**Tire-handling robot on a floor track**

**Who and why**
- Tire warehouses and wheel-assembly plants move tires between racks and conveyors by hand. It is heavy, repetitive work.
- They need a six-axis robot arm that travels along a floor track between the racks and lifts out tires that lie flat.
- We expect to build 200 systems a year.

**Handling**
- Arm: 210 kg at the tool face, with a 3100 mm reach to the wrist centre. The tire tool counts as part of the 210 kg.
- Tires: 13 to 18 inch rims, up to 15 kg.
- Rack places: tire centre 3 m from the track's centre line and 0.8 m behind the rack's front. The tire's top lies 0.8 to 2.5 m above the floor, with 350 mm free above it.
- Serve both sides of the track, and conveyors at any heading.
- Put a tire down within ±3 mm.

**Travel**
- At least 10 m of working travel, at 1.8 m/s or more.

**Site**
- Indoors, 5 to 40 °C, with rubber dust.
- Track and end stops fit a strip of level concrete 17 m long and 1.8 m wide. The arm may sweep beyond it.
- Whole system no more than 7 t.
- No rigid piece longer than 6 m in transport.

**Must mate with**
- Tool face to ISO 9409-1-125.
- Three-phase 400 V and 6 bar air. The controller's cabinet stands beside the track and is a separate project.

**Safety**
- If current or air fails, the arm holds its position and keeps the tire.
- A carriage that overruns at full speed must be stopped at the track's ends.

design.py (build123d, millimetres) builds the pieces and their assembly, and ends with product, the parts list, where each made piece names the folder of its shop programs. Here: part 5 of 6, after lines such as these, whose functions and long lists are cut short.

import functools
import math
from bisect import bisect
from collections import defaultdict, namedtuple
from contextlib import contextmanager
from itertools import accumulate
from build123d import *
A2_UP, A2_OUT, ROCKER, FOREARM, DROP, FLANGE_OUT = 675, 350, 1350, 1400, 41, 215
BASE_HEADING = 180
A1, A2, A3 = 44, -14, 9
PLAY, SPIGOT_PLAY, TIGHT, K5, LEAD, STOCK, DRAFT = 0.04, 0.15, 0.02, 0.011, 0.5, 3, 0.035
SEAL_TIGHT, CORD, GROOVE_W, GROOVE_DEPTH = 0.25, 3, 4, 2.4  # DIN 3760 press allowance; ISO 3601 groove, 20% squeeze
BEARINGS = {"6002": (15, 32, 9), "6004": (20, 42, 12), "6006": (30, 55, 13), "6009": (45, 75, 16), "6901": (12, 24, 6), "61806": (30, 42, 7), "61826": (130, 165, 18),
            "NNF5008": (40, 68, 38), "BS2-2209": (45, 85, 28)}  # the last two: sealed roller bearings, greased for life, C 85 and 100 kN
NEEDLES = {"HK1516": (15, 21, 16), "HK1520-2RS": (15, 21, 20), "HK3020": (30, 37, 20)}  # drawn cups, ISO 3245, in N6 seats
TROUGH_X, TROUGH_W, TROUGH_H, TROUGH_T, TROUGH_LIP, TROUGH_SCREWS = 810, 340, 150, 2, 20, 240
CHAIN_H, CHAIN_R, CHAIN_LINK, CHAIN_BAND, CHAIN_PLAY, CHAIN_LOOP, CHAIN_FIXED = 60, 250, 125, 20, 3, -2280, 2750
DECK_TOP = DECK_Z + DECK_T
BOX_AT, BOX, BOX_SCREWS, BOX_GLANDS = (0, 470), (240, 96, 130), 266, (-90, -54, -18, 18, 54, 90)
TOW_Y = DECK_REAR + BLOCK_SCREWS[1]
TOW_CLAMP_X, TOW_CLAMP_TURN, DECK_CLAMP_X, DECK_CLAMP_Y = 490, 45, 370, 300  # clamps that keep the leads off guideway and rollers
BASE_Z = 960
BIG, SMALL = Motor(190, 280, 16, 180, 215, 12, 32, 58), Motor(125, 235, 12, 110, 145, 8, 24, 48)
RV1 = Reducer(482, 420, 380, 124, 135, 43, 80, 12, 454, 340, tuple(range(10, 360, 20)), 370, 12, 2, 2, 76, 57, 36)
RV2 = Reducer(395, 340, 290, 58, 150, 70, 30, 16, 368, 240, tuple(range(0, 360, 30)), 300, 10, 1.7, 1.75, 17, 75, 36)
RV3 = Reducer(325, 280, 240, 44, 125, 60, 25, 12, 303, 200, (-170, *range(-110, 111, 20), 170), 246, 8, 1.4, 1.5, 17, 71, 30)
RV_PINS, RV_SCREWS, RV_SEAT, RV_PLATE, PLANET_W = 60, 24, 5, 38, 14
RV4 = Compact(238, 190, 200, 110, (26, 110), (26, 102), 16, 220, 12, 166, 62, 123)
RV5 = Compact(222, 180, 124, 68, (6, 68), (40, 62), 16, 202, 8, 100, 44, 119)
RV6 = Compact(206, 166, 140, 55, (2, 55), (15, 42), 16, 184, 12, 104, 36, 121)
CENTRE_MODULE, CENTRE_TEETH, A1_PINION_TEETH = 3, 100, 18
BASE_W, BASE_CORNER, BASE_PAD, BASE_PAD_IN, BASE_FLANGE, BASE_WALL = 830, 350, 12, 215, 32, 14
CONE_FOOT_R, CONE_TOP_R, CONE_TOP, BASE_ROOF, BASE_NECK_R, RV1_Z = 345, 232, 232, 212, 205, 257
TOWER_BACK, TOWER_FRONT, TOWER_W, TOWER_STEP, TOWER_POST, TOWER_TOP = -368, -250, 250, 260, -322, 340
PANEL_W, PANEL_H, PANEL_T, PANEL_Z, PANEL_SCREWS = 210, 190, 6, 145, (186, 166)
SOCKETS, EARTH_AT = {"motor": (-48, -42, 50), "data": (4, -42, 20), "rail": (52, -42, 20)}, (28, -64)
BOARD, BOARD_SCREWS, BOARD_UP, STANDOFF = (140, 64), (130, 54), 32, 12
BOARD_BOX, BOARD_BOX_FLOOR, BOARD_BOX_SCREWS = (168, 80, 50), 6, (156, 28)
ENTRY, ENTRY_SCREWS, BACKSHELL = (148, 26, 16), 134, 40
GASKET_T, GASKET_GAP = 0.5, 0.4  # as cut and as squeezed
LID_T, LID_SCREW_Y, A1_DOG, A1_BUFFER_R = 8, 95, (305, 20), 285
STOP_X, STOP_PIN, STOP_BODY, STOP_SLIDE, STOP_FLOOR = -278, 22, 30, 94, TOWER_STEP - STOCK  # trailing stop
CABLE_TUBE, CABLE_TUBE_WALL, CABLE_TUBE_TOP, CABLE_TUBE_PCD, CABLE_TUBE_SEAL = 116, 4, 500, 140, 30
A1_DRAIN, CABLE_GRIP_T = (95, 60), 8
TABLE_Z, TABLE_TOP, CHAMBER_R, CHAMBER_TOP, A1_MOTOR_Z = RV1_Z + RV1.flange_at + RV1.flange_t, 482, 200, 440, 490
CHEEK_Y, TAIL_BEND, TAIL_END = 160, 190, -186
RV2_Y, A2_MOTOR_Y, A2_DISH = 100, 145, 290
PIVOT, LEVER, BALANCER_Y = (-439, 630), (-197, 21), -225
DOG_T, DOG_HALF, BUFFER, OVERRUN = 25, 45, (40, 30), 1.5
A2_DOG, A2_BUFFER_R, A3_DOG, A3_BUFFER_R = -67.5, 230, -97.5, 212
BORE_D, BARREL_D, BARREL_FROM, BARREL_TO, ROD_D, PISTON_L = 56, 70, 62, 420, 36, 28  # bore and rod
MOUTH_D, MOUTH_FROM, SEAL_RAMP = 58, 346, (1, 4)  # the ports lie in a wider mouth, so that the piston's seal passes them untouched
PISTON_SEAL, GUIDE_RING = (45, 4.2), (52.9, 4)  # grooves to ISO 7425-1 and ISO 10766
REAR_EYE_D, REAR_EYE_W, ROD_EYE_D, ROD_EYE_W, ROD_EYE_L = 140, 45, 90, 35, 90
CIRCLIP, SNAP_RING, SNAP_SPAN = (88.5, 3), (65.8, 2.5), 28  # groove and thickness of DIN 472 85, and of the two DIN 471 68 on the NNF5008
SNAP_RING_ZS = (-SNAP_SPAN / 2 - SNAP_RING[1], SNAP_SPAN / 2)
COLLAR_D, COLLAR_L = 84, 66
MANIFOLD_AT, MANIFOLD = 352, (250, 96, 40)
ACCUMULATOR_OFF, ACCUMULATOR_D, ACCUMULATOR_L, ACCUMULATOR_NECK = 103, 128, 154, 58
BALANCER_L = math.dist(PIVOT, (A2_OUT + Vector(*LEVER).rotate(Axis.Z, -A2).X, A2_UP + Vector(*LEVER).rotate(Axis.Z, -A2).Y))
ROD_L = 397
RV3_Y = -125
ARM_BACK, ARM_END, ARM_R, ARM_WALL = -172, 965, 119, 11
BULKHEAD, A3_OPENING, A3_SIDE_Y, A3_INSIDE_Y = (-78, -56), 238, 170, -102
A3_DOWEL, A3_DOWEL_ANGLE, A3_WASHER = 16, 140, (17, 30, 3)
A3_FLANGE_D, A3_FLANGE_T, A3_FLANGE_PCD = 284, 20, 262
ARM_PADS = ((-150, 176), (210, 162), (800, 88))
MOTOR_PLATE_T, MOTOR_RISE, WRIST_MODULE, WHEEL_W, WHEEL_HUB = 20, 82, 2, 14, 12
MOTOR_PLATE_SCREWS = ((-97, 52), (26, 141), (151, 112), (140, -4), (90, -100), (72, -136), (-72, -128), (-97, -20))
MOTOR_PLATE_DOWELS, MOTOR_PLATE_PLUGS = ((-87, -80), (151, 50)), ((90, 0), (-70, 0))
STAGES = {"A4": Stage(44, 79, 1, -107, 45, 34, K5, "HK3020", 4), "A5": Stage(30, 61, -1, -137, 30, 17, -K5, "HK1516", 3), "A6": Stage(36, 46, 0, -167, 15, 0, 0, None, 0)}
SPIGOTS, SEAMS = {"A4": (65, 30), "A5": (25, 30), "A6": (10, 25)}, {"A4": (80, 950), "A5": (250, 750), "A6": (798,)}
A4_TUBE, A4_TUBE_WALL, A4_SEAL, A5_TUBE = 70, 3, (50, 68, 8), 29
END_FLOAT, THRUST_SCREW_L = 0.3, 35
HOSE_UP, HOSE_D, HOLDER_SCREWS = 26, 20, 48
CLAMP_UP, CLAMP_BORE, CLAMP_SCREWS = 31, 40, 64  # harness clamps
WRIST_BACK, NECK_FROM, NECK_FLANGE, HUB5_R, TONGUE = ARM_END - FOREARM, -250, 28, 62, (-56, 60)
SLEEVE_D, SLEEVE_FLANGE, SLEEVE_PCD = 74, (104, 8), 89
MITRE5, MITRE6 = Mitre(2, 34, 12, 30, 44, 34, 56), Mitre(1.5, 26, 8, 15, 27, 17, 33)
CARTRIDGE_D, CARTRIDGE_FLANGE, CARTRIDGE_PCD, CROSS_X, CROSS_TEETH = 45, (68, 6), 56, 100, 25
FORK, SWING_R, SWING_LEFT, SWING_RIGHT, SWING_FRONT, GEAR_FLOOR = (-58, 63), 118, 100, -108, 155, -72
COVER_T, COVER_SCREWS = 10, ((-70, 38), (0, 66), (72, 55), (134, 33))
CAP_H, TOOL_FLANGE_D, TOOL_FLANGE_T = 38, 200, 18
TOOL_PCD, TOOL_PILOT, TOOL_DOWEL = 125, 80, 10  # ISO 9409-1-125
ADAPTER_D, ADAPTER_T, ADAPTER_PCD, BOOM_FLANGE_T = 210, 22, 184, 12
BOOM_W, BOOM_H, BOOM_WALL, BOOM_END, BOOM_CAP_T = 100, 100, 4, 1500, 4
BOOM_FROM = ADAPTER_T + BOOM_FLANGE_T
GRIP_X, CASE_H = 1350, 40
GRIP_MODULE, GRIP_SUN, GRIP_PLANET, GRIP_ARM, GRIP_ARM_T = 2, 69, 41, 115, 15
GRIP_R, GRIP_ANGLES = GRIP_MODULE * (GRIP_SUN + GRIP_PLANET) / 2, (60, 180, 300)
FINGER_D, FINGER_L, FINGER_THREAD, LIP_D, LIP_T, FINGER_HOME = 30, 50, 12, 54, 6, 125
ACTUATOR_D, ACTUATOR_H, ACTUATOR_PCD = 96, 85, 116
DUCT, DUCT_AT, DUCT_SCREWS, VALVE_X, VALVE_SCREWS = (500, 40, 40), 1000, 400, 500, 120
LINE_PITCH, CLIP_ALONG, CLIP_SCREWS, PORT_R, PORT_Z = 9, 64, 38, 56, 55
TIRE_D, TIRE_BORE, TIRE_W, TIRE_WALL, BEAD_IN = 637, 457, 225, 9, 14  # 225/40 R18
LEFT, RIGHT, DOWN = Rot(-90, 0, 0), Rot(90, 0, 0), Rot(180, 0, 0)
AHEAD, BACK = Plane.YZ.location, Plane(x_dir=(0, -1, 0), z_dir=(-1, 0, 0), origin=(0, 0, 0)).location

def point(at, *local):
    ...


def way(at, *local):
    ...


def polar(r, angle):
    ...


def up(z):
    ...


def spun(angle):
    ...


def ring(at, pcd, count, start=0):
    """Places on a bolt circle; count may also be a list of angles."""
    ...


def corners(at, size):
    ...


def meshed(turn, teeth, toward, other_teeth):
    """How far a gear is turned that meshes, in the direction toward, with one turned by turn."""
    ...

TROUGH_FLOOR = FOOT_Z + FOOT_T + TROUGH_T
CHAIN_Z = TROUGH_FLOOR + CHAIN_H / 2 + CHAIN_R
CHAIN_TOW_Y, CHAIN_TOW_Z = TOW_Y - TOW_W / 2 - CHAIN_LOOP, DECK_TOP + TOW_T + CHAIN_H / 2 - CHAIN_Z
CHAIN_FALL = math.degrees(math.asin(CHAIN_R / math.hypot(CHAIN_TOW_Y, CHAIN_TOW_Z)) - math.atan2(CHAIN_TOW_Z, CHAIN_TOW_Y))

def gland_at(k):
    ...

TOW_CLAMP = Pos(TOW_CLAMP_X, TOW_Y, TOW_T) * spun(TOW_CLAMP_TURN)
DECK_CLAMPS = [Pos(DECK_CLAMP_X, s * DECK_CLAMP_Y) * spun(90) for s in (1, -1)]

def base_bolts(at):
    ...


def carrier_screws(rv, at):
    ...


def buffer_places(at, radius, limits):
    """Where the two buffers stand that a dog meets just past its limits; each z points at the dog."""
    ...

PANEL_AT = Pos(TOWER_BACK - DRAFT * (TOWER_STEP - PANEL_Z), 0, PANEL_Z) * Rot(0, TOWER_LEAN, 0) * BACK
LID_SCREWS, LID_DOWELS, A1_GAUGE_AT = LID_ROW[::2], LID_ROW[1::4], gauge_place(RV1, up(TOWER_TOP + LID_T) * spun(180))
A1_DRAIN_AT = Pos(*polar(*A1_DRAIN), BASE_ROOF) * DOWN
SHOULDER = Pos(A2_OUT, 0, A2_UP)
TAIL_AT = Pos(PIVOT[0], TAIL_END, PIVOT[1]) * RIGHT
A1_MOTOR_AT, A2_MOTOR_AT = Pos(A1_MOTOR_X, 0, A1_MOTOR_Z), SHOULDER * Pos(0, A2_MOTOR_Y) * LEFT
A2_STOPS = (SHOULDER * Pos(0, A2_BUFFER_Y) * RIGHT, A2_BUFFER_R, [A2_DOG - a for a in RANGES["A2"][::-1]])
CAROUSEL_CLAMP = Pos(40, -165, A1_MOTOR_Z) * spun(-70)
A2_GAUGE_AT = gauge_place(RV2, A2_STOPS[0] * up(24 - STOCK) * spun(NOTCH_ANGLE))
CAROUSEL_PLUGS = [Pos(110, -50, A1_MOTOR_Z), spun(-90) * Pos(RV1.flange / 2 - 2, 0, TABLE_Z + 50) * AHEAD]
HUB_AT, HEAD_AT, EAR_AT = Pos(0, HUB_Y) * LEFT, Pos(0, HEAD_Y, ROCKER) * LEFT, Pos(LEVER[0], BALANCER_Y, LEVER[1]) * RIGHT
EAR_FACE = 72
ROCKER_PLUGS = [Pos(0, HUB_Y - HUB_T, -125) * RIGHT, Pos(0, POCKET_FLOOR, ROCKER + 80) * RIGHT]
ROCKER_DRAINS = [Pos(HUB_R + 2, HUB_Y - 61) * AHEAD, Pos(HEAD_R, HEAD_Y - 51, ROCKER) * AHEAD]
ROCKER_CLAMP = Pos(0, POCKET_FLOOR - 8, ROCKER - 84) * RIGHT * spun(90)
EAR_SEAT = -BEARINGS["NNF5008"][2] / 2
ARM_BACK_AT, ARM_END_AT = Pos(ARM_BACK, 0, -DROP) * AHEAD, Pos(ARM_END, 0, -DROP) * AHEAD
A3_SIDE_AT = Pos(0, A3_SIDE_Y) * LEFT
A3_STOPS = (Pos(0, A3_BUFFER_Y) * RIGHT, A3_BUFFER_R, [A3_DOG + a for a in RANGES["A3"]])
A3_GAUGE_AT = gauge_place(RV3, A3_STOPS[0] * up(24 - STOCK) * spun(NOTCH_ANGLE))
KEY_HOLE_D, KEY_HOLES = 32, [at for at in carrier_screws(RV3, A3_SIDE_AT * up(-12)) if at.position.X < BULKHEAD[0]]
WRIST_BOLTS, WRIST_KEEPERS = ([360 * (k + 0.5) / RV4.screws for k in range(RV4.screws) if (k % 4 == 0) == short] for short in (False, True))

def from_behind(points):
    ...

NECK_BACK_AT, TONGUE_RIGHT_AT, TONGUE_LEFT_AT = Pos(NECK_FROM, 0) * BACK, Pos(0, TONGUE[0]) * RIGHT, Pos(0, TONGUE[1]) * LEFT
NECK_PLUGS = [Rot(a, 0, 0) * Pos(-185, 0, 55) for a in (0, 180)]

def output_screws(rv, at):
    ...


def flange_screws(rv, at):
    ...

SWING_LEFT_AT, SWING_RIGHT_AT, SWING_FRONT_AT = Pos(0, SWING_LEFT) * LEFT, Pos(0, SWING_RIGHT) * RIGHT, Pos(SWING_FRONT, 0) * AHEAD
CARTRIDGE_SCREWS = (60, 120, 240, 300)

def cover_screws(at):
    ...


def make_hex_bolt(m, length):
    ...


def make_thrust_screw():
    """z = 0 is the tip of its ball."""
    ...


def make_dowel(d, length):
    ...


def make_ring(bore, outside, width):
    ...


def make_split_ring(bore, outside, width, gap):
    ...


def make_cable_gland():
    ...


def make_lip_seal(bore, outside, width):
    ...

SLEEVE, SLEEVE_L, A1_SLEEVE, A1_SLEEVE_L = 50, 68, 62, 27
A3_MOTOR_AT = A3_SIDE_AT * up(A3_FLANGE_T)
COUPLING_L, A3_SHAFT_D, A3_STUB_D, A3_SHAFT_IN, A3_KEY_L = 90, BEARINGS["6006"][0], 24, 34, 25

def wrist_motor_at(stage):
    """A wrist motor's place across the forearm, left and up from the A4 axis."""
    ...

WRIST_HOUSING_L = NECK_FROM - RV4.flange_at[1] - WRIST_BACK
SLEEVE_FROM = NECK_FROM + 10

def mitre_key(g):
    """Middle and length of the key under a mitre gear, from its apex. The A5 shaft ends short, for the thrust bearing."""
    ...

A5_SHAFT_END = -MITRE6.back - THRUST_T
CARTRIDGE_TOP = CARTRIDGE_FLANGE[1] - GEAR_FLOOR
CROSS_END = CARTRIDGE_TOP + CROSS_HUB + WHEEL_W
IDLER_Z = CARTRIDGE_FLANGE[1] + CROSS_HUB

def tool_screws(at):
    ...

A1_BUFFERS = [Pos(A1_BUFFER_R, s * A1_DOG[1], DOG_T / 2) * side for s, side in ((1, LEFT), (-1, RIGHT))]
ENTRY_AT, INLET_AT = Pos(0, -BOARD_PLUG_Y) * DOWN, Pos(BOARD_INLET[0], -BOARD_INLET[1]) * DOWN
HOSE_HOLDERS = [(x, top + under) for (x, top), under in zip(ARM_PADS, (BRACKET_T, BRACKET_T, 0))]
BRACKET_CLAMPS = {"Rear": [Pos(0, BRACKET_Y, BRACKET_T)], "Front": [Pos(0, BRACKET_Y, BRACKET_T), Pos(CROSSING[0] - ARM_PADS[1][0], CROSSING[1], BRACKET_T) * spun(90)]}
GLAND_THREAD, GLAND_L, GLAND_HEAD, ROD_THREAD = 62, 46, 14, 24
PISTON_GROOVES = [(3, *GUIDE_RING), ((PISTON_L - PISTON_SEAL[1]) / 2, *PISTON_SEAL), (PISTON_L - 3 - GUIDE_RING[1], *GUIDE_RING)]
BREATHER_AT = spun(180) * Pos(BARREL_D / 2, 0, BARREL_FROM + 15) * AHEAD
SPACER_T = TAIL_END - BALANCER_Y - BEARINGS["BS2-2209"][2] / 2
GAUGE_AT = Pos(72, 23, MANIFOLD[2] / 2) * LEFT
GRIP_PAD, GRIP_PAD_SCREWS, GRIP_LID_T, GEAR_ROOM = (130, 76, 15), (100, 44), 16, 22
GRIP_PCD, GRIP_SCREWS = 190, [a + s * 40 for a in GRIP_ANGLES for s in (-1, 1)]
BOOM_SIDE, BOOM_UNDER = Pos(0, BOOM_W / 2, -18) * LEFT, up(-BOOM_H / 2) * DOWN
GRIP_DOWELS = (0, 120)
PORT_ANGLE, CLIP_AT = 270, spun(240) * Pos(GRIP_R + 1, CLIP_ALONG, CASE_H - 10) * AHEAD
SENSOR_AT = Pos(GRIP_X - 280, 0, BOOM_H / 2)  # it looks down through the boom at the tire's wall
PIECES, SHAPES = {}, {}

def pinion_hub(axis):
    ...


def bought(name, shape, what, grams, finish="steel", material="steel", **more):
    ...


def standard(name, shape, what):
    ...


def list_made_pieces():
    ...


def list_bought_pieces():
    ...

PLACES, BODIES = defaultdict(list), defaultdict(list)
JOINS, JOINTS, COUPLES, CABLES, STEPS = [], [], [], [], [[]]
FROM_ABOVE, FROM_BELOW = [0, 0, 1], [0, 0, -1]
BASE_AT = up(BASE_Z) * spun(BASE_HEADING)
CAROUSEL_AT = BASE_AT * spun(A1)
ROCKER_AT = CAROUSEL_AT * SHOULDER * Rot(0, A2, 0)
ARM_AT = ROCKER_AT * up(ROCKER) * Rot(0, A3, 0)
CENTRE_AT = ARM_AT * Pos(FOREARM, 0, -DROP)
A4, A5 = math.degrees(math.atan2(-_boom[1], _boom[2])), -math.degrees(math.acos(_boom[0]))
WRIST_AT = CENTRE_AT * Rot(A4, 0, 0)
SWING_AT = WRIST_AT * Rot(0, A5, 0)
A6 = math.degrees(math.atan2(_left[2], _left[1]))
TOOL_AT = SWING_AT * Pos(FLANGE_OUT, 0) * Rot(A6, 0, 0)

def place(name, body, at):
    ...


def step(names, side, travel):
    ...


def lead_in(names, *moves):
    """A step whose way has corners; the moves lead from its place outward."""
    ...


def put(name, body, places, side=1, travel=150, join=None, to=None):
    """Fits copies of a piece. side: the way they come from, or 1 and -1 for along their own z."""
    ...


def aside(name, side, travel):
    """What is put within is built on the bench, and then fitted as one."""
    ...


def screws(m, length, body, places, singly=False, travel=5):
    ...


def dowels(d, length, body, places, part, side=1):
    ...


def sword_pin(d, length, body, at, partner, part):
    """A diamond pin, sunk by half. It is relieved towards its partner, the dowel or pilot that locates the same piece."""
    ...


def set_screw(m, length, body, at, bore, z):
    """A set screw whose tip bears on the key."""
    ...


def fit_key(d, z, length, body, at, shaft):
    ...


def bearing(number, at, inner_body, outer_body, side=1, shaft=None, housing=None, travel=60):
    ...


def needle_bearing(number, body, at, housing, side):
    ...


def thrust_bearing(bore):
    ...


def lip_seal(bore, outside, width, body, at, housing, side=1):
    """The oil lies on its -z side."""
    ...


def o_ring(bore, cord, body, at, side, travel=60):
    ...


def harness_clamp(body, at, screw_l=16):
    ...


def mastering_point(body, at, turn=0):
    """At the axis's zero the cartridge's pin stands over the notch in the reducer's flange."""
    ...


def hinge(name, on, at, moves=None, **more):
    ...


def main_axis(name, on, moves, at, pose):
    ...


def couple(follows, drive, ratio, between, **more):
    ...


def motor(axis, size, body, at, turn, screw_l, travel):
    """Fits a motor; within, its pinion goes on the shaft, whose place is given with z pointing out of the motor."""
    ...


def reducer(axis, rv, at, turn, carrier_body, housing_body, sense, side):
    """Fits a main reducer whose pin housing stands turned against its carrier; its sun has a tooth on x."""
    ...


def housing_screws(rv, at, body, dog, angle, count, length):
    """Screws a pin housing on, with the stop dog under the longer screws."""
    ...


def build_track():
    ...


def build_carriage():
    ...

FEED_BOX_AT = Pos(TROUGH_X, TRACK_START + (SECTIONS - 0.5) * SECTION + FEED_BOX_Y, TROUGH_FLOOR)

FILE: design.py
def build_a1():
    rv, panel = BASE_AT * up(RV1_Z), BASE_AT * PANEL_AT
    main_axis("A1", "carriage", "carousel", rv * up(RV1.length / 2), A1)
    put("Carousel", "carousel", CAROUSEL_AT)
    reducer("A1", RV1, rv, A1, "carriage", "carousel", 1, -1)
    housing_screws(RV1, CAROUSEL_AT * up(RV1_Z), "carousel", "A1 dog", 0, 3, 100)
    for at in A1_BUFFERS:
        put("Buffer", "carousel", CAROUSEL_AT * up(RV1_Z + RV1.flange_at - DOG_T) * at, travel=20)
    put("Base", "carriage", BASE_AT, -1, 300)
    screws(16, 70, "carriage", carrier_screws(RV1, BASE_AT * up(BASE_ROOF) * DOWN))
    with aside("cable tube", FROM_BELOW, 520):
        put("Cable tube", "carriage", BASE_AT * up(BASE_ROOF))
        o_ring(CABLE_TUBE - 3, 2, "carriage", BASE_AT * up(BASE_ROOF + CABLE_TUBE_SEAL), 1, 270)
    screws(6, 20, "carriage", ring(BASE_AT * up(BASE_ROOF - 8) * DOWN, CABLE_TUBE_PCD, 4))
    put("Cable grip", "carriage", up(BASE_Z + BASE_ROOF - 7), -1, 30, "press", "Cable tube-1")
    put("Oil plug", "carriage", BASE_AT * A1_DRAIN_AT, travel=30)
    lip_seal(CABLE_TUBE, 140, 12, "carousel", CAROUSEL_AT * up(A1_MOTOR_Z - 12), "Carousel-1")
    stop = BASE_AT * Pos(STOP_X, 0, STOP_FLOOR)
    put("Trailing stop", "trailing stop", stop, travel=30)
    JOINTS.append({"name": "trailing stop", "type": "slide", "on": "carriage", "moves": "trailing stop", "at": point(stop), "axis": way(stop, 0, 1, 0), "range": [-STOP_SLIDE, STOP_SLIDE]})
    put("Tower lid", "carriage", BASE_AT * up(TOWER_TOP), travel=20)
    screws(10, 25, "carriage", [BASE_AT * up(LID_T) * at for at in LID_SCREWS])
    # The lid is set with its slot over the base's; then both are reamed together, so that the two dowels share the stop's load.
    dowels(10, 24, "carriage", [BASE_AT * at * up(LID_T - 24) for at in LID_DOWELS], "Base-1")
    mastering_point("carriage", BASE_AT * A1_GAUGE_AT, 180)
    with aside("connector panel", way(panel), 100):
        put("Panel", "carriage", panel)
        for name, (u, v, _) in SOCKETS.items():
            put(f"{name.title()} socket", "carriage", panel * Pos(u, v, PANEL_T))
        put("Earth stud", "carriage", panel * Pos(*EARTH_AT, PANEL_T))
        board = panel * Pos(0, BOARD_UP) * DOWN
        put("Standoff", "carriage", corners(board, BOARD_SCREWS))
        put("Resolver board", "carriage", board * up(STANDOFF))
        screws(3, 8, "carriage", corners(board * up(STANDOFF + 1.6), BOARD_SCREWS))
        box = panel * Pos(0, BOARD_UP, -GASKET_GAP - BOARD_BOX[2])
        put("Box gasket", "carriage", board, travel=60)
        put("Board box", "carriage", box, -1, 60)
        screws(4, 16, "carriage", corners(panel * Pos(0, BOARD_UP, PANEL_T), BOARD_BOX_SCREWS))
        put("Cable entry", "carriage", box * ENTRY_AT, travel=30)
        screws(4, 25, "carriage", ring(box * ENTRY_AT * up(ENTRY[2]), ENTRY_SCREWS, 2))
        put(standard("Cable gland", make_cable_gland(), "GLAND M12"), "carriage", box * INLET_AT, travel=30)
    screws(6, 20, "carriage", corners(panel * up(PANEL_T), PANEL_SCREWS))
    for at in CAROUSEL_PLUGS:
        put("Oil plug", "carousel", CAROUSEL_AT * at, travel=30)
    harness_clamp("carousel", CAROUSEL_AT * CAROUSEL_CLAMP)
    at = CAROUSEL_AT * A1_MOTOR_AT
    lip_seal(A1_SLEEVE, 85, 8, "carousel", at * up(-13), "Carousel-1")
    with motor("A1", "Large", "carousel", at * spun(-90), 90 + meshed(-A1, CENTRE_TEETH, 180, A1_PINION_TEETH), 35, 400) as shaft:
        put("A1 pinion", "A1 rotor", shaft)
        set_screw(6, 10, "A1 rotor", shaft, BIG.shaft, 20)
    hinge("A1 centre gear", "carousel", rv * up(RV1.length) * DOWN)
    couple("A1 centre gear", "A1", RV_PINS * RV1.planet / RV1.sun + 1, ["A1 centre gear-1", "A1 planet-1"], unit=True)
    couple("A1 rotor", "A1 centre gear", -CENTRE_TEETH / A1_PINION_TEETH, ["A1 pinion-1", "A1 centre gear-1"])


def build_a2_and_a3():
    rv2, rv3 = CAROUSEL_AT * SHOULDER * Pos(0, RV2_Y) * RIGHT, ARM_AT * Pos(0, RV3_Y) * RIGHT
    main_axis("A2", "carousel", "rocker", rv2 * up(RV2.length / 2) * DOWN, A2)
    main_axis("A3", "rocker", "forearm", rv3 * up(RV3.length / 2) * DOWN, A3)
    for at in buffer_places(*A2_STOPS):
        put("Buffer", "carousel", CAROUSEL_AT * at, travel=20)
    mastering_point("carousel", CAROUSEL_AT * A2_GAUGE_AT)
    with aside("rocker", way(rv2), 500):
        put("Rocker", "rocker", ROCKER_AT)
        put("Oil plug", "rocker", [ROCKER_AT * at for at in ROCKER_PLUGS], travel=30)
        put("Drain plug", "rocker", [ROCKER_AT * at * up(-1) for at in ROCKER_DRAINS], travel=30)
        harness_clamp("rocker", ROCKER_AT * ROCKER_CLAMP)
        reducer("A2", RV2, rv2, -A2, "carousel", "rocker", -1, -1)
        housing_screws(RV2, rv2 * spun(-A2), "rocker", "A2 dog", A2_DOG, 4, 55)
        reducer("A3", RV3, rv3, A3, "forearm", "rocker", 1, -1)
        housing_screws(RV3, rv3 * spun(A3), "rocker", "A3 dog", A3_DOG, 4, 45)
    at = CAROUSEL_AT * A2_MOTOR_AT
    screws(16, 55, "carousel", carrier_screws(RV2, at * up(-17)))
    lip_seal(SLEEVE, 72, 10, "carousel", at * up(-15), "Carousel-1")
    with motor("A2", "Large", "carousel", at * spun(90), -90, 35, 300) as shaft:
        put("A2 pinion", "A2 rotor", shaft)
        set_screw(6, 6, "A2 rotor", shaft, BIG.shaft, 20)
    couple("A2 rotor", "A2 crank 1", -RV2.planet / RV2.sun, ["A2 pinion-1", "A2 planet-1"])
    with aside("forearm", way(rv3, 0, 0, -1), 400):
        put("Forearm", "forearm", ARM_AT)
        lip_seal(A3_SHAFT_D, 40, 7, "forearm", rv3 * DOWN * up(BEARINGS["6006"][2] + 2), "Forearm-1", -1)
        bearing("6006", rv3 * DOWN, "A3 rotor", "forearm", -1, housing="Forearm-1")
        for at in buffer_places(*A3_STOPS):
            put("Buffer", "forearm", ARM_AT * at, travel=20)
        mastering_point("forearm", ARM_AT * A3_GAUGE_AT)
        sword_pin(A3_DOWEL, 2 * A3_DOWEL, "forearm", rv3 * Pos(*polar(RV3.carrier_pcd / 2, A3_DOWEL_ANGLE), -A3_DOWEL), rv3, "Forearm-1")
    inside = ARM_AT * Pos(0, A3_INSIDE_Y) * LEFT
    # The carrier's pilot centres the forearm, and the sword pin clocks it. The fourteen screws hold 15.7 kN m by friction; the A3 drive's peak is 12.25.
    washer, seats = bought("Washer 16", make_ring(*A3_WASHER), "hardened washer ISO 7089, 17 x 30 x 3", 11.3, "zinc steel"), carrier_screws(RV3, inside)
    put(washer, "forearm", seats[1:-1], travel=300)
    lead_in([place(washer, "forearm", at) for at in (seats[0], seats[-1])], way(inside, 0, 0, 60), way(ARM_AT, -150, 0, 0))
    screws(16, 55, "forearm", [at * up(A3_WASHER[2]) for at in seats], travel=300)
    put("Key hole plug", "forearm", [ARM_AT * at for at in KEY_HOLES], 1, 40, "press", "Forearm-1")
    at = ARM_AT * A3_MOTOR_AT
    put("A3 motor flange", "forearm", ARM_AT * A3_SIDE_AT)
    screws(8, 25, "forearm", ring(at * up(-9), A3_FLANGE_PCD, 8, 22.5))
    with motor("A3", "Large", "forearm", at * spun(90), -90, 40, 500) as shaft:
        with aside("A3 input", way(shaft), 100):
            start = shaft * up(COUPLING_L - A3_SHAFT_IN)
            put("A3 input shaft", "A3 rotor", start)
            fit_key(A3_STUB_D, A3_SHAFT_IN / 2, A3_KEY_L, "A3 rotor", start, "A3 input shaft-1")
            put("A3 coupling", "A3 rotor", shaft, -1, join="press", to="A3 input shaft-1")
        set_screw(6, 6, "A3 rotor", shaft, BIG.shaft, 20)
    couple("A3 rotor", "A3 crank 1", -RV3.planet / RV3.sun, ["A3 input shaft-1", "A3 planet-1"])


def build_cartridge(body, at, turn):
    """A cross shaft with its mitre gear, in two bearings; the spur gear follows once it is screwed in."""
    shaft_at, g = at * spun(turn), MITRE6
    with aside(body, way(at), 120):
        sleeve = put("Cartridge", "swing", at)
        shaft = f"Cross shaft-{len(PLACES['Cross shaft']) + 1}"
        bearing("6002", at * up(g.back), body, "swing", -1, shaft, sleeve)
        bearing("6002", at * up(CARTRIDGE_TOP - BEARINGS["6002"][2]), body, "swing", 1, shaft, sleeve)
        put("Cross shaft", body, shaft_at)
        fit_key(g.bore, *mitre_key(g), body, shaft_at, shaft)
        fit_key(g.bore, CROSS_END - 10, mitre_key(g)[1], body, shaft_at, shaft)
        mitre = put("A6 mitre gear", body, shaft_at, -1, 40, "press", shaft)
    screws(4, 12, "swing", ring(at * up(CARTRIDGE_TOP), CARTRIDGE_PCD, CARTRIDGE_SCREWS))
    hinge(body, "swing", at * up(CARTRIDGE_TOP - 20))
    gear = put("Cross gear", body, shaft_at * up(CARTRIDGE_TOP), 1, 50)
    put(bought("End washer", make_ring(6.4, 18, 1.6), "washer ISO 7093, 6.4 x 18 x 1.6", 2.8, "zinc steel"), body, at * up(CROSS_END))
    put(standard("End screw", make_hex_bolt(6, 12), "ISO4017 M6x12"), body, at * up(CROSS_END + 1.6), travel=20)
    return mitre, gear


def build_neck():
    """The wrist is filled with grease, and its flanges and covers go on with liquid gasket."""
    axis, housing, rv4 = WRIST_AT * AHEAD, CENTRE_AT * Pos(WRIST_BACK, 0) * AHEAD, Pos(NECK_FROM, 0) * BACK
    put("Wrist body", "wrist", WRIST_AT)
    for at in NECK_PLUGS:
        put("Wrist plug", "wrist", WRIST_AT * at, travel=30)
    with aside("bevel shafts", way(axis, 0, 0, -1), 300):
        put("A5 bevel shaft", "A5 shaft", axis)
        needle_bearing("HK1516", "A5 shaft", axis * up(SLEEVE_FROM), "A5 bevel shaft-1", -1)
        needle_bearing("HK1516", "A5 shaft", axis * up(A5_SHAFT_END - NEEDLES["HK1516"][2]), "A5 bevel shaft-1", 1)
        bearing("6006", axis * up(SLEEVE_FROM), "A5 shaft", "wrist", 1, "A5 bevel shaft-1", "Neck sleeve-1", 250)
        put("Neck sleeve", "wrist", axis, travel=250)
        bearing("6006", axis * up(-MITRE5.back - BEARINGS["6006"][2]), "A5 shaft", "wrist", 1, "A5 bevel shaft-1", "Neck sleeve-1")
        put("A6 bevel shaft", "A6 shaft", axis, -1, 330)
        put(thrust_bearing(MITRE6.bore), "A6 shaft with A5", axis * up(A5_SHAFT_END + PLAY / 2))
        for name, g in (("A5", MITRE5), ("A6", MITRE6)):
            fit_key(g.bore, -mitre_key(g)[0], mitre_key(g)[1], f"{name} shaft", axis, f"{name} bevel shaft-1")
        for name in ("A5", "A6"):
            put(f"{name} mitre gear", f"{name} shaft", axis * DOWN, -1, 60, "press", f"{name} bevel shaft-1")
    screws(5, 16, "wrist", ring(axis * up(SLEEVE_FROM) * DOWN, SLEEVE_PCD, 4, 45))
    step([place("A4 reducer case", "forearm", CENTRE_AT * rv4), place("A4 reducer carrier", "wrist", WRIST_AT * rv4), place("A4 reducer input", "A4 shaft", axis * up(NECK_FROM) * DOWN)], way(axis, 0, 0, -1), 200)
    screws(10, 45, "wrist", output_screws(RV4, axis * up(NECK_FROM + NECK_FLANGE)), singly=True)
    with aside("wrist housing", way(axis, 0, 0, -1), 100):
        put("Wrist housing", "forearm", housing)
        lip_seal(RV4.input, 85, 8, "forearm", housing * up(WRIST_HOUSING_L - 20), "Wrist housing-1")
    screws(8, 90, "forearm", ring(CENTRE_AT * AHEAD * up(NECK_FROM - RV4.flange_at[0]), RV4.case_pcd, WRIST_KEEPERS), singly=True)

def build_swing():
    """Each mitre gear on a lengthwise shaft has a tooth where its mate has a gap."""
    axis = WRIST_AT * AHEAD
    bearing("6009", WRIST_AT * TONGUE_RIGHT_AT * DOWN, "swing", "wrist", -1, housing="Wrist body-1")
    put("Swing housing", "swing", SWING_AT, way(SWING_AT, 1, 0, 0), 300)
    rv5 = WRIST_AT * TONGUE_LEFT_AT
    with aside("A5 reducer", way(rv5), 150):
        turn = spun(180 / MITRE5.teeth)
        step([place("A5 reducer case", "swing", SWING_AT * TONGUE_LEFT_AT), place("A5 reducer carrier", "wrist", rv5), place("A5 reducer input", "A5 input", rv5 * turn),
              place("A5 reducer end bearing", "swing", rv5 * up(RV5.length + 2))], way(rv5), 100)
        put("A5 mitre gear", "A5 input", WRIST_AT * LEFT * turn, -1, 50, "press", "A5 reducer input-1")
    screws(10, 70, "wrist", output_screws(RV5, rv5 * up(RV5.length - 11)))
    put("A5 cap", "swing", SWING_AT * SWING_LEFT_AT, join="press", to="A5 reducer end bearing-1")
    screws(8, 45, "swing", flange_screws(RV5, SWING_AT * SWING_LEFT_AT * up(CAP_H - 9)))
    first, second, idler = (SWING_AT * Pos(x, 0) * RIGHT for x in (0, CROSS_X, CROSS_X / 2))
    turn = 180 / MITRE6.teeth + A5
    first_mitre, first_gear = build_cartridge("first cross shaft", first, turn)
    second_mitre, second_gear = build_cartridge("second cross shaft", second, turn)
    idler *= up(-GEAR_FLOOR)
    with aside("idler", way(idler), 60):
        put("Idler", "idler", idler * up(IDLER_Z) * spun(meshed(turn, CROSS_TEETH, 0, CROSS_TEETH)))
        for z in (2, 2 + BEARINGS["6901"][2]):
            bearing("6901", idler * up(IDLER_Z + z), "swing", "idler", 1, "Idler pin-1", "Idler-1")
        put("Idler pin", "swing", idler, -1)
    put(bought("Idler washer", make_ring(6.4, 14, 1.2), "washer NF E 25-514, 6.4 x 14 x 1.2", 1.1, "zinc steel"), "swing", idler * up(IDLER_Z + WHEEL_W))
    screws(6, 40, "swing", [idler * up(IDLER_Z + WHEEL_W + 1.2)])
    put("Side cover", "swing", SWING_AT * SWING_RIGHT_AT)
    screws(6, 20, "swing", cover_screws(SWING_AT * SWING_RIGHT_AT * up(COVER_T - 4)))
    rv6, flange = SWING_AT * Pos(FLANGE_OUT - TOOL_FLANGE_T, 0) * BACK, TOOL_AT * Pos(-TOOL_FLANGE_T, 0) * AHEAD
    with aside("A6 reducer", way(flange), 120):
        step([place("A6 reducer case", "swing", rv6), place("A6 reducer carrier", "tool", rv6 * spun(-A6)), place("A6 reducer input", "A6 input", rv6 * spun(A5))], way(flange), 100)
        last_mitre = put("A6 mitre gear", "A6 input", SWING_AT * Pos(CROSS_X, 0) * BACK * spun(A5) * DOWN, -1, 50, "press", "A6 reducer input-1")
    screws(8, 40, "swing", flange_screws(RV6, rv6 * up(RV6.flange_at[0]) * DOWN))
    put("Tool flange", "tool", flange)
    screws(10, 25, "tool", output_screws(RV6, flange * up(TOOL_FLANGE_T - 10.5)))
    for name, on, at in (("A4 shaft", "forearm", axis * up(-300)), ("A5 shaft", "wrist", axis * up(-150)), ("A6 shaft with A5", "wrist", axis * up(-MITRE5.front)),
                         ("A6 shaft", "A6 shaft with A5", axis * up(-150)), ("A5 input", "wrist", rv5 * up(30)), ("A6 input", "swing", rv6 * up(30) * DOWN), ("idler", "swing", idler * up(IDLER_Z))):
        hinge(name, on, at)
    couple("A4 shaft", "A4", -RV4.ratio, ["A4 reducer input-1", "A4 reducer carrier-1"], unit=True)
    couple("A5 input", "A5", RV5.ratio, ["A5 reducer input-1", "A5 reducer end bearing-1"], unit=True)  # the output is the case, with which this bearing turns
    couple("A5 shaft", "A5 input", 1, ["A5 mitre gear-1", "A5 mitre gear-2"])
    couple("A6 input", "A6", -RV6.ratio, ["A6 reducer input-1", "A6 reducer carrier-1"], unit=True)
    couple("second cross shaft", "A6 input", -1, [second_mitre, last_mitre])
    couple("idler", "second cross shaft", -1, ["Idler-1", second_gear])
    couple("first cross shaft", "idler", -1, [first_gear, "Idler-1"])
    couple("A6 shaft", "first cross shaft", 1, ["A6 mitre gear-1", first_mitre])
    # "A6 shaft with A5" is no joint of its own but the share of that shaft's turn which A5 causes; the thrust bearing carries it
    couple("A6 shaft with A5", "A5", -1, ["A6 mitre gear-1", first_mitre])


# The axes that each drive shaft passes through, and the joint by which they turn it
CARRIED = {"A4": {}, "A5": {"A4": "A4"}, "A6": {"A4": "A4", "A5": "A6 shaft with A5"}}


def build_drive_shaft(name, axis):
    """Shrinks the lengths together over their bearings; the shaft is then run true between centres and balanced."""
    stage, body, seams, plug_l = STAGES[name], f"{name} shaft", SEAMS[name], SPIGOTS[name][1]
    rear, tube, front = (f"{name} {part}-1" for part in ("drive shaft", "drive tube", "spline end"))
    put(f"{name} drive shaft", body, axis)
    if stage.needle:
        bore, outside, width = NEEDLES[stage.needle]
        lip_seal(bore, outside, stage.seal, body, axis * up(stage.at + width), rear, -1)
        needle_bearing(stage.needle, body, axis * up(stage.at), rear, -1)
    if name == "A4":
        bearing("61806", axis * up(seams[0] + plug_l - BEARINGS["61806"][2]), "A5 shaft", body, 1, housing=rear)
        put("A4 drive tube", body, axis, join="press", to=rear)
        with aside("A4 front end", way(axis), 60):
            put("A4 spline end", body, axis, join="press", to=tube)
            bearing("61806", axis * up(seams[1] - plug_l), "A5 shaft", body, -1, housing=front)
        return
    if name == "A5":
        with aside("A5 middle", way(axis), 60):
            put("A5 drive tube", body, axis, join="press", to=rear)
            for at in (axis * up(seams[0]), axis * up(seams[1]) * DOWN):
                needle_bearing("HK1520-2RS", body, at * up(plug_l + 1), tube, -1)
    put(f"{name} spline end", body, axis, join="press", to=tube if name == "A5" else rear)


def fit_wheel(name, axis, spacer):
    body, at, shaft = f"{name} shaft", axis * up(STAGES[name].at), f"{name} drive shaft-1"
    put(spacer, body, at * up(WHEEL_HUB + WHEEL_W), -1, 120)
    fit_key(STAGES[name].shaft, (WHEEL_HUB + WHEEL_W) / 2, 22, body, at, shaft)
    put(f"{name} wheel", body, at, -1, 120, "press", shaft)


def build_wrist_drive():
    """The room behind the forearm's bulkhead is sealed, and its gears and needle bearings run in 0.8 l of ISO VG 68 gear oil."""
    axis, plate = WRIST_AT * AHEAD * up(-FOREARM), ARM_AT * Pos(ARM_BACK - GASKET_GAP, 0, -DROP) * BACK
    main_axis("A4", "forearm", "wrist", CENTRE_AT * AHEAD * up(NECK_FROM - 60), A4)
    main_axis("A5", "wrist", "swing", WRIST_AT * LEFT, A5)
    main_axis("A6", "swing", "tool", TOOL_AT * AHEAD * up(-45), A6)
    lip_seal(*A4_SEAL, "forearm", axis * up(BULKHEAD[0] + BEARINGS["6009"][2] + 1), "Forearm-1", -1)
    bearing("6009", axis * up(BULKHEAD[0]), "A4 shaft", "forearm", -1, "A4 drive shaft-1", "Forearm-1")
    with aside("A4 drive shaft", way(axis), FOREARM):
        build_drive_shaft("A4", axis)
    fit_wheel("A4", axis, bought("Support washer", make_ring(45.1, 54.6, 3), "supporting washer DIN 988, 45 x 55 x 3", 18))
    with aside("wrist", way(axis), 200):
        build_neck()
    screws(8, 180, "forearm", ring(CENTRE_AT * AHEAD * up(NECK_FROM - RV4.flange_at[0]), RV4.case_pcd, WRIST_BOLTS), singly=True)
    build_swing()
    for name in ("A5", "A6"):
        with aside(f"{name} drive shaft", way(plate), FOREARM):
            build_drive_shaft(name, axis)
            fit_wheel(name, axis, thrust_bearing(STAGES[name].shaft))
    round_at, sword_at = (plate * Pos(*at, -14) for at in from_behind(MOTOR_PLATE_DOWELS))
    dowels(8, 28, "forearm", [round_at], "Forearm-1")
    sword_pin(8, 28, "forearm", sword_at, round_at, "Forearm-1")
    put("Plate gasket", "forearm", plate * up(-GASKET_GAP))
    put("Motor plate", "forearm", plate)
    put("Oil plug", "forearm", [plate * Pos(*at, MOTOR_PLATE_T) for at in from_behind(MOTOR_PLATE_PLUGS)], travel=30)
    screws(8, 25, "forearm", [plate * Pos(*at, MOTOR_PLATE_T - 9) for at in from_behind(MOTOR_PLATE_SCREWS)])
    put(bought("Thrust screw", make_thrust_screw(), f"ball-ended thrust screw M8 x {THRUST_SCREW_L}", 11, "blackened steel"), "forearm", plate * up(ARM_BACK - GASKET_GAP - STAGES["A6"].at + END_FLOAT), travel=40)
    put("Nut M8", "forearm", plate * up(MOTOR_PLATE_T), travel=20)
    for name, stage in STAGES.items():
        y, z = wrist_motor_at(stage)
        sockets = 90 if stage.side < 0 else -90
        at = ARM_AT * ARM_BACK_AT * Pos(y, z, -GASKET_GAP - MOTOR_PLATE_T) * DOWN * spun(sockets)
        o_ring(SMALL.pilot - 2 * CORD, CORD, "forearm", at * up(-4 - GROOVE_DEPTH / 2), 1)
        with motor(name, "Small", "forearm", at, -sockets - meshed(A4, stage.wheel, math.degrees(math.atan2(z, y)), stage.pinion), 30, 200) as shaft:
            put(f"{name} pinion", f"{name} rotor", shaft)
            set_screw(6, 6, f"{name} rotor", shaft, SMALL.shaft, min(pinion_hub(name) / 2, 20))
        for follower, joint in [(f"{name} rotor", f"{name} shaft"), *((f"{name} rotor with {other}", joint) for other, joint in CARRIED[name].items())]:
            couple(follower, joint, -stage.wheel / stage.pinion, [f"{name} pinion-1", f"{name} wheel-1"])
    for (x, top), (which, clamps) in zip(ARM_PADS, BRACKET_CLAMPS.items()):
        with aside(f"{which.lower()} harness bracket", way(ARM_AT), 100):
            put(f"{which} harness bracket", "forearm", ARM_AT * Pos(x, 0, top))
            for at in clamps:
                harness_clamp("forearm", ARM_AT * Pos(x, 0, top) * at, 12)
    for (x, top), screw_l in zip(HOSE_HOLDERS, (25, 25, 20)):
        put("Hose holder", "forearm", ARM_AT * Pos(x, 0, top))
        screws(8, screw_l, "forearm", ring(ARM_AT * Pos(x, 0, top + 6), HOLDER_SCREWS, 2, 90))


def build_balancer():
    ear, tail = ROCKER_AT * EAR_AT, CAROUSEL_AT * TAIL_AT
    rear = tail * up(TAIL_END - BALANCER_Y)
    reach = point(rear.inverse() * ear)
    rear *= spun(math.degrees(math.atan2(reach[1], reach[0])))
    axis, front = rear * AHEAD, rear * Pos(BALANCER_L, 0)
    rod, manifold = axis * up(BALANCER_L - ROD_EYE_L - ROD_L), axis * up(MANIFOLD_AT + MANIFOLD[2] / 2) * DOWN
    with aside("balancer", way(rear), 300):
        put("Barrel", "balancer", axis)
        put("Manifold", "balancer", manifold, -1, join="weld", to="Barrel-1")
        put("Barrel collar", "balancer", axis * up(MANIFOLD_AT - MANIFOLD[2] / 2 - COLLAR_L), -1, 300, "weld", ["Barrel-1", "Manifold-1"])
        put("Barrel cap", "balancer", axis * up(BARREL_FROM), -1, join="weld", to="Barrel-1")
        put("Rear eye", "balancer", rear * up(REAR_EYE_W / 2) * DOWN, way(axis, 0, 0, -1), join="weld", to="Barrel cap-1")
        with aside("piston rod", way(axis), 400):
            put("Rod", "balancer rod", rod)
            put("Piston", "balancer rod", rod * up(-PISTON_L), -1)
            rear_guide, middle, front_guide = (rod * up(z + 0.1 - PISTON_L) for z, _, _ in PISTON_GROOVES)
            seal = make_ring(PISTON_SEAL[0] - 1, BORE_D + 0.6, PISTON_SEAL[1] - 0.2)
            put(bought("Piston seal", seal, "piston seal ISO 7425-1, 56 x 45 x 4.2, slide ring on a rubber energiser, 400 bar", 5, "black rubber", "TPU"), "balancer rod", middle, -1, 40)
            guide = bought("Guide ring", make_split_ring(GUIDE_RING[0], BORE_D - PLAY, GUIDE_RING[1] - 0.2, 2), "PTFE guide strip ISO 10766, 4 x 1.55", 3, "bronze", "PTFE", flexible=True)
            STEPS[-1].append({"put": [place(guide, "balancer rod", at) for at in (rear_guide, front_guide)], "in_place": "wound"})
        with aside("gland", way(axis), 250):
            put("Gland", "balancer", axis * up(BARREL_TO))
            back_up = bought("Back-up ring", make_ring(MOUTH_D - 2 * GROOVE_DEPTH, MOUTH_D, 1.4), "back-up ring 53.2 x 58 x 1.4", 0.7, "black rubber", "TPU")
            put(back_up, "balancer", axis * up(BARREL_TO + 10.1 - GLAND_L), -1, 40)
            o_ring(MOUTH_D - 2 * CORD, CORD, "balancer", axis * up(BARREL_TO + 8 - GLAND_L), -1)
            wiper = bought("Wiper", make_lip_seal(ROD_D, ROD_D + 8 + SEAL_TIGHT, 8), "rod wiper 36 x 44 x 5/8", 6, "black rubber", "TPU")
            put(wiper, "balancer", axis * up(BARREL_TO + GLAND_HEAD + 3) * DOWN, -1, 40, "press", "Gland-1")
            seal = bought("Rod seal", make_ring(ROD_D - 1.2, ROD_D + 8 + SEAL_TIGHT, 8), "rod seal 36 x 44 x 8", 5, "black rubber", "TPU")
            put(seal, "balancer", axis * up(BARREL_TO - GLAND_L), -1, join="press", to="Gland-1")
        put("Rod eye", "balancer rod", front * up(-ROD_EYE_W / 2), way(axis))
        put("Accumulator", "balancer", ring(manifold * up(MANIFOLD[2]), 2 * ACCUMULATOR_OFF, 2), travel=20)
        for name, angle, proud in (("Filling coupling", 0, 0), ("Manifold plug", 180, 1)):
            put(name, "balancer", manifold * spun(angle) * Pos(MANIFOLD[0] / 2 + proud, 0, MANIFOLD[2] / 2) * AHEAD)
        put("Gauge", "balancer", manifold * GAUGE_AT)
        put("Breather", "balancer", axis * BREATHER_AT, travel=15)
        inboard = rear * up(-BEARINGS["BS2-2209"][2] / 2)
        bearing("BS2-2209", inboard, "carousel", "balancer", -1, housing="Rear eye-1")
        put(bought("Circlip", make_split_ring(76, *CIRCLIP, 20), "circlip DIN 472, 85 x 3", 25, "blackened steel", "spring steel", flexible=True), "balancer", inboard * DOWN, travel=30)
        bearing("NNF5008", front * up(EAR_SEAT), "rocker", "balancer rod", shaft="Ear pin-1", housing="Rod eye-1")
        snap_ring = bought("Snap ring", make_split_ring(SNAP_RING[0], 78, SNAP_RING[1], 4), "circlip DIN 471, 68 x 2.5", 22, "blackened steel", "spring steel", flexible=True)
        for z, side in zip(SNAP_RING_ZS, (-1, 1)):
            put(snap_ring, "balancer rod", front * up(z), side, 30)
        put("Rear spacer", "carousel", tail, -1)
    STEPS[-1][-1] = {"put": ["@balancer"], "path": [way(axis, 0, 0, -120), way(rear, 0, 0, 300)]}
    put("Rear pin", "carousel", tail)
    screws(16, 130, "carousel", [tail * up(SPACER_T + BEARINGS["BS2-2209"][2] + 10)])
    put("Ear pin", "rocker", ear)
    screws(12, 120, "rocker", [ear * up(EAR_FACE - 13)])
    hinge("balancer", "carousel", rear)
    JOINTS.append({"name": "balancer rod", "type": "slide", "on": "balancer", "moves": "balancer rod", "at": point(axis, 0, 0, BARREL_TO), "axis": way(axis)})


def finger_angle(radius):
    """How far an arm is turned from pointing outward when its finger stands at that radius."""
    return math.degrees(math.acos((radius ** 2 - GRIP_R ** 2 - GRIP_ARM ** 2) / (2 * GRIP_R * GRIP_ARM)))


SPREAD = finger_angle((TIRE_BORE - FINGER_D) / 2)
GRIP_RANGE = round((finger_angle(FINGER_HOME) - SPREAD) * GRIP_PLANET / GRIP_SUN)
GRIP_AT = TOOL_AT * Pos(GRIP_X, 0) * BOOM_UNDER * up(GRIP_PAD[2] + GRIP_LID_T)


def build_gripper():
    face, lid, under = TOOL_AT * AHEAD, GRIP_AT * up(-GRIP_LID_T), GRIP_AT * up(CASE_H)
    put(standard("Tool dowel", make_dowel(TOOL_DOWEL, 30), f"ISO2338 {TOOL_DOWEL}x30"), "tool", face * Pos(TOOL_PCD / 2, 0, -TOOL_FLANGE_T), join="press", to="Tool flange-1")
    put("Adapter", "tool", face)
    screws(10, 25, "tool", tool_screws(face * up(ADAPTER_T - 11)))
    with aside("boom", way(face), 100):
        put("Boom", "tool", TOOL_AT)
        put("Boom flange", "tool", face * up(ADAPTER_T), -1, join="weld", to="Boom-1")
        put("Boom cap", "tool", face * up(BOOM_END), join="weld", to="Boom-1")
        put("Boom pad", "tool", lid * up(-GRIP_PAD[2]), join="weld", to="Boom-1")
    screws(10, 30, "tool", ring(face * up(BOOM_FROM), ADAPTER_PCD, 8, 22.5))
    for name, at, pitch, foot in (("Duct", Pos(DUCT_AT, 0) * BOOM_SIDE, DUCT_SCREWS, 2), ("Valve", Pos(VALVE_X, 0) * BOOM_UNDER, VALVE_SCREWS, 4)):
        put(name, "tool", TOOL_AT * at)
        screws(4, 8, "tool", ring(TOOL_AT * at * up(foot), pitch, 2))
    put("Tire sensor", "tool", TOOL_AT * SENSOR_AT)
    put("Grip lid", "tool", lid)
    screws(8, 20, "tool", corners(GRIP_AT * up(-9), GRIP_PAD_SCREWS))
    dowels(6, 28, "tool", ring(lid, GRIP_PCD, GRIP_DOWELS), "Grip lid-1")
    hinge("grip", "tool", under * up(ACTUATOR_H / 2), range=[-GRIP_RANGE, 0])
    pivots = [(f"grip arm {k + 1}", f"Arm shaft-{k + 1}", GRIP_AT * spun(a) * Pos(GRIP_R, 0) * spun(SPREAD)) for k, a in enumerate(GRIP_ANGLES)]
    with aside("gripper head", way(under), 150):
        put("Grip case", "tool", under * DOWN)
        sun = spun(meshed(GRIP_ANGLES[0] + SPREAD, GRIP_PLANET, GRIP_ANGLES[0] + 180, GRIP_SUN))
        step([place("Actuator body", "tool", under), place("Actuator shaft", "grip", under * sun)], way(under), 100)
        screws(6, 20, "tool", ring(under * up(8), ACTUATOR_PCD, 4, 45))
        put("Grip centre gear", "grip", GRIP_AT * sun * up(GEAR_ROOM) * DOWN, join="press", to="Actuator shaft-1")
        for body, shaft, at in pivots:
            bearing("6004", at * up(GEAR_ROOM), body, "tool", -1, shaft, "Grip case-1")
            with aside(body, way(at), 120):
                put("Arm shaft", body, at)
                put("Grip arm", body, at * up(CASE_H + 10), join="weld", to=shaft)
                finger = put("Finger", body, at * Pos(GRIP_ARM, 0, CASE_H + 10 + GRIP_ARM_T))
            fit_key(20, 12, 16, body, at, shaft)
            gear = put("Grip arm gear", body, at * up(GEAR_ROOM) * DOWN, join="press", to=shaft)
            bearing("6004", at * up(-BEARINGS["6004"][2]), body, "tool", -1, shaft)
            hinge(body, "tool", at * up(GEAR_ROOM / 2))
            couple(body, "grip", -GRIP_SUN / GRIP_PLANET, [gear, "Grip centre gear-1"])
    screws(8, 55, "tool", ring(under, GRIP_PCD, GRIP_SCREWS))
    put("Tube clip", "tool", GRIP_AT * CLIP_AT, travel=30)
    screws(4, 20, "tool", ring(GRIP_AT * CLIP_AT * up(13), CLIP_SCREWS, 2))
    put("Tire", "tool", under * up(10 + GRIP_ARM_T + FINGER_L), travel=250)


def build_all():
    list_made_pieces()
    list_bought_pieces()
    build_track()
    build_carriage()
    with aside("arm", FROM_ABOVE, 300):
        build_a1()
        build_a2_and_a3()
        build_wrist_drive()
        build_balancer()
    for at in base_bolts(BASE_AT * up(BASE_FLANGE)):
        put(standard("Base bolt", make_hex_bolt(24, 60), "ISO4017 M24x60"), "carriage", at, travel=70)
    build_gripper()
    lay_cables()


def copies(name):
    return [at * SHAPES[name] for at in PLACES[name]]


# ---------------------------------------------------------------- cables and hoses

# Diameter and place in the bundle that climbs the arm
BUNDLE = {"hose": (HOSE_D, -9, 0), ("A3", 0): (14, 4.8, -11.1), ("A4", 0): (10, 13.9, -2.2), ("A5", 0): (10, 5.9, 4.9), ("A6", 0): (10, 0.3, 14),
          ("A3", 1): (6, -6.1, -14.9), ("A4", 1): (6, 14.5, 6.7), ("A5", 1): (6, 9.2, 13), ("A6", 1): (6, -8.4, 13.7)}
# And in the grip at the foot of the cable tube, where the leads stand further apart
TUBE_MIDDLE, TUBE_SPREAD = polar(12, BASE_HEADING + A1 - 45), 1.7
TUBE_WAYS = {lead: (d, TUBE_MIDDLE[0] + TUBE_SPREAD * u, TUBE_MIDDLE[1] + TUBE_SPREAD * v) for lead, (d, u, v) in BUNDLE.items()}
TUBE_WAYS |= {(axis, which): (d, *polar(39, BASE_HEADING + A1 + angle + 26 * which)) for axis, angle in (("A1", 80), ("A2", 140)) for which, d in enumerate((14, 6))}


def on(body, frame, *spots):
    """Corners of a cable's way that lie on one body, given in a frame."""
    return [(body, (frame * Pos(*spot)).position) for spot in spots]


def plug(body, mouth, lead):
    """A straight run into a socket or gland."""
    return on(body, mouth, (0, 0, lead), (0, 0, 0))


def beside(way_, u, v):
    """The same way, shifted across itself."""
    legs = [(b[1] - a[1]).normalized() for a, b in zip(way_, way_[1:])]
    shift, out = Plane((0, 0, 0), z_dir=legs[0]).from_local_coords((u, v, 0)), []
    for (body, spot), a, b in zip(way_, legs[:1] + legs, legs + legs[-1:]):
        out.append((body, spot + shift - a * (shift.dot(b) / (1 + a.dot(b)))))
        shift -= (a + b) * (shift.dot(b) / (1 + a.dot(b)))
    return out


def cable(d, *stretches, finish="black rubber"):
    """Lays a cable along corners, each rounded as widely as its legs allow."""
    bodies, spots = zip(*[corner for stretch in stretches for corner in stretch])
    legs = [b - a for a, b in zip(spots, spots[1:])]
    bends = [0, *(math.tan(math.radians(max(a.get_angle(b), 4)) / 2) for a, b in zip(legs, legs[1:])), 0]
    room = [leg.length / (a + b) for leg, a, b in zip(legs, bends, bends[1:])]
    stations = [(bodies[0], spots[0], legs[0])]
    for k in range(1, len(legs)):
        reach = bends[k] * min(room[k - 1], room[k], 250)
        stations += [(bodies[k], spots[k] + leg.normalized() * s * reach, leg) for s, leg in ((-1, legs[k - 1]), (1, legs[k]))]
    stations.append((bodies[-1], spots[-1], legs[-1]))
    kept = [s for s, after in zip(stations, stations[1:]) if (after[1] - s[1]).length > 1] + stations[-1:]
    CABLES.append({"d": d, "finish": finish, "through": [[body, [round(v, 1) for v in spot], [round(v, 4) for v in leg.normalized()]] for body, spot, leg in kept]})


def through_chain(k):
    """From a gland of the feed box along the drag chain to the tow plate."""
    x, low = TROUGH_X + BOX_GLANDS[k], TROUGH_FLOOR + CHAIN_H / 2
    turn, crest, high = CHAIN_LOOP - CHAIN_R, CHAIN_Z + CHAIN_R * math.tan(math.radians(45 + CHAIN_FALL / 2)), CHAIN_Z + CHAIN_TOW_Z
    return (plug("track", FEED_BOX_AT * gland_at(k), 90)[::-1] + on("track", FEED_BOX_AT * Pos(BOX_GLANDS[k], 0), (0, -180, BOX[2] + 106), (0, -300, 14))
            + on("track", Pos(x, CHAIN_FIXED), (0, 400, TROUGH_FLOOR + 14), (0, 200, low), (0, 0, low))
            + on("carriage", Pos(x, 0), (0, turn, low), (0, turn, crest), (0, CHAIN_LOOP + CHAIN_TOW_Y, high), (0, TOW_Y + 70, high), (0, TOW_Y + 170, high)))


def off_chain(k, u, v):
    """Along the chain, and from its end round into the tow plate's clamp; u and v give the place in its bore."""
    bore = up(DECK_TOP + CLAMP_UP) * TOW_CLAMP * Pos(0, u, v)
    behind = (TROUGH_X + BOX_GLANDS[k] - bore.position.X) / math.cos(math.radians(TOW_CLAMP_TURN))
    return through_chain(k)[:-1] + on("carriage", bore, (behind, 0, 0), (0, 0, 0), (-40, 0, 0))


def along_deck(k, v):
    """On through both clamps of the deck, and over the pedestal's screws between them."""
    rear, front = (up(DECK_TOP + CLAMP_UP + v) * clamp for clamp in DECK_CLAMPS)
    return off_chain(k, 0, v) + on("carriage", rear, (40, 0, 0), (0, 0, 0), (-40, 0, 0), (-160, 0, 35)) + on("carriage", front, (160, 0, 35), (40, 0, 0), (0, 0, 0), (-60, 0, 0))


def through_grip(lead):
    """From inside the base up through its roof into the A1 tube, where a cable twists."""
    _, x, y = TUBE_WAYS[lead]
    return on("carriage", Pos(x, y, BASE_Z), (0, 0, 110), (0, 0, BASE_ROOF - CABLE_GRIP_T), (0, 0, BASE_ROOF + 30))
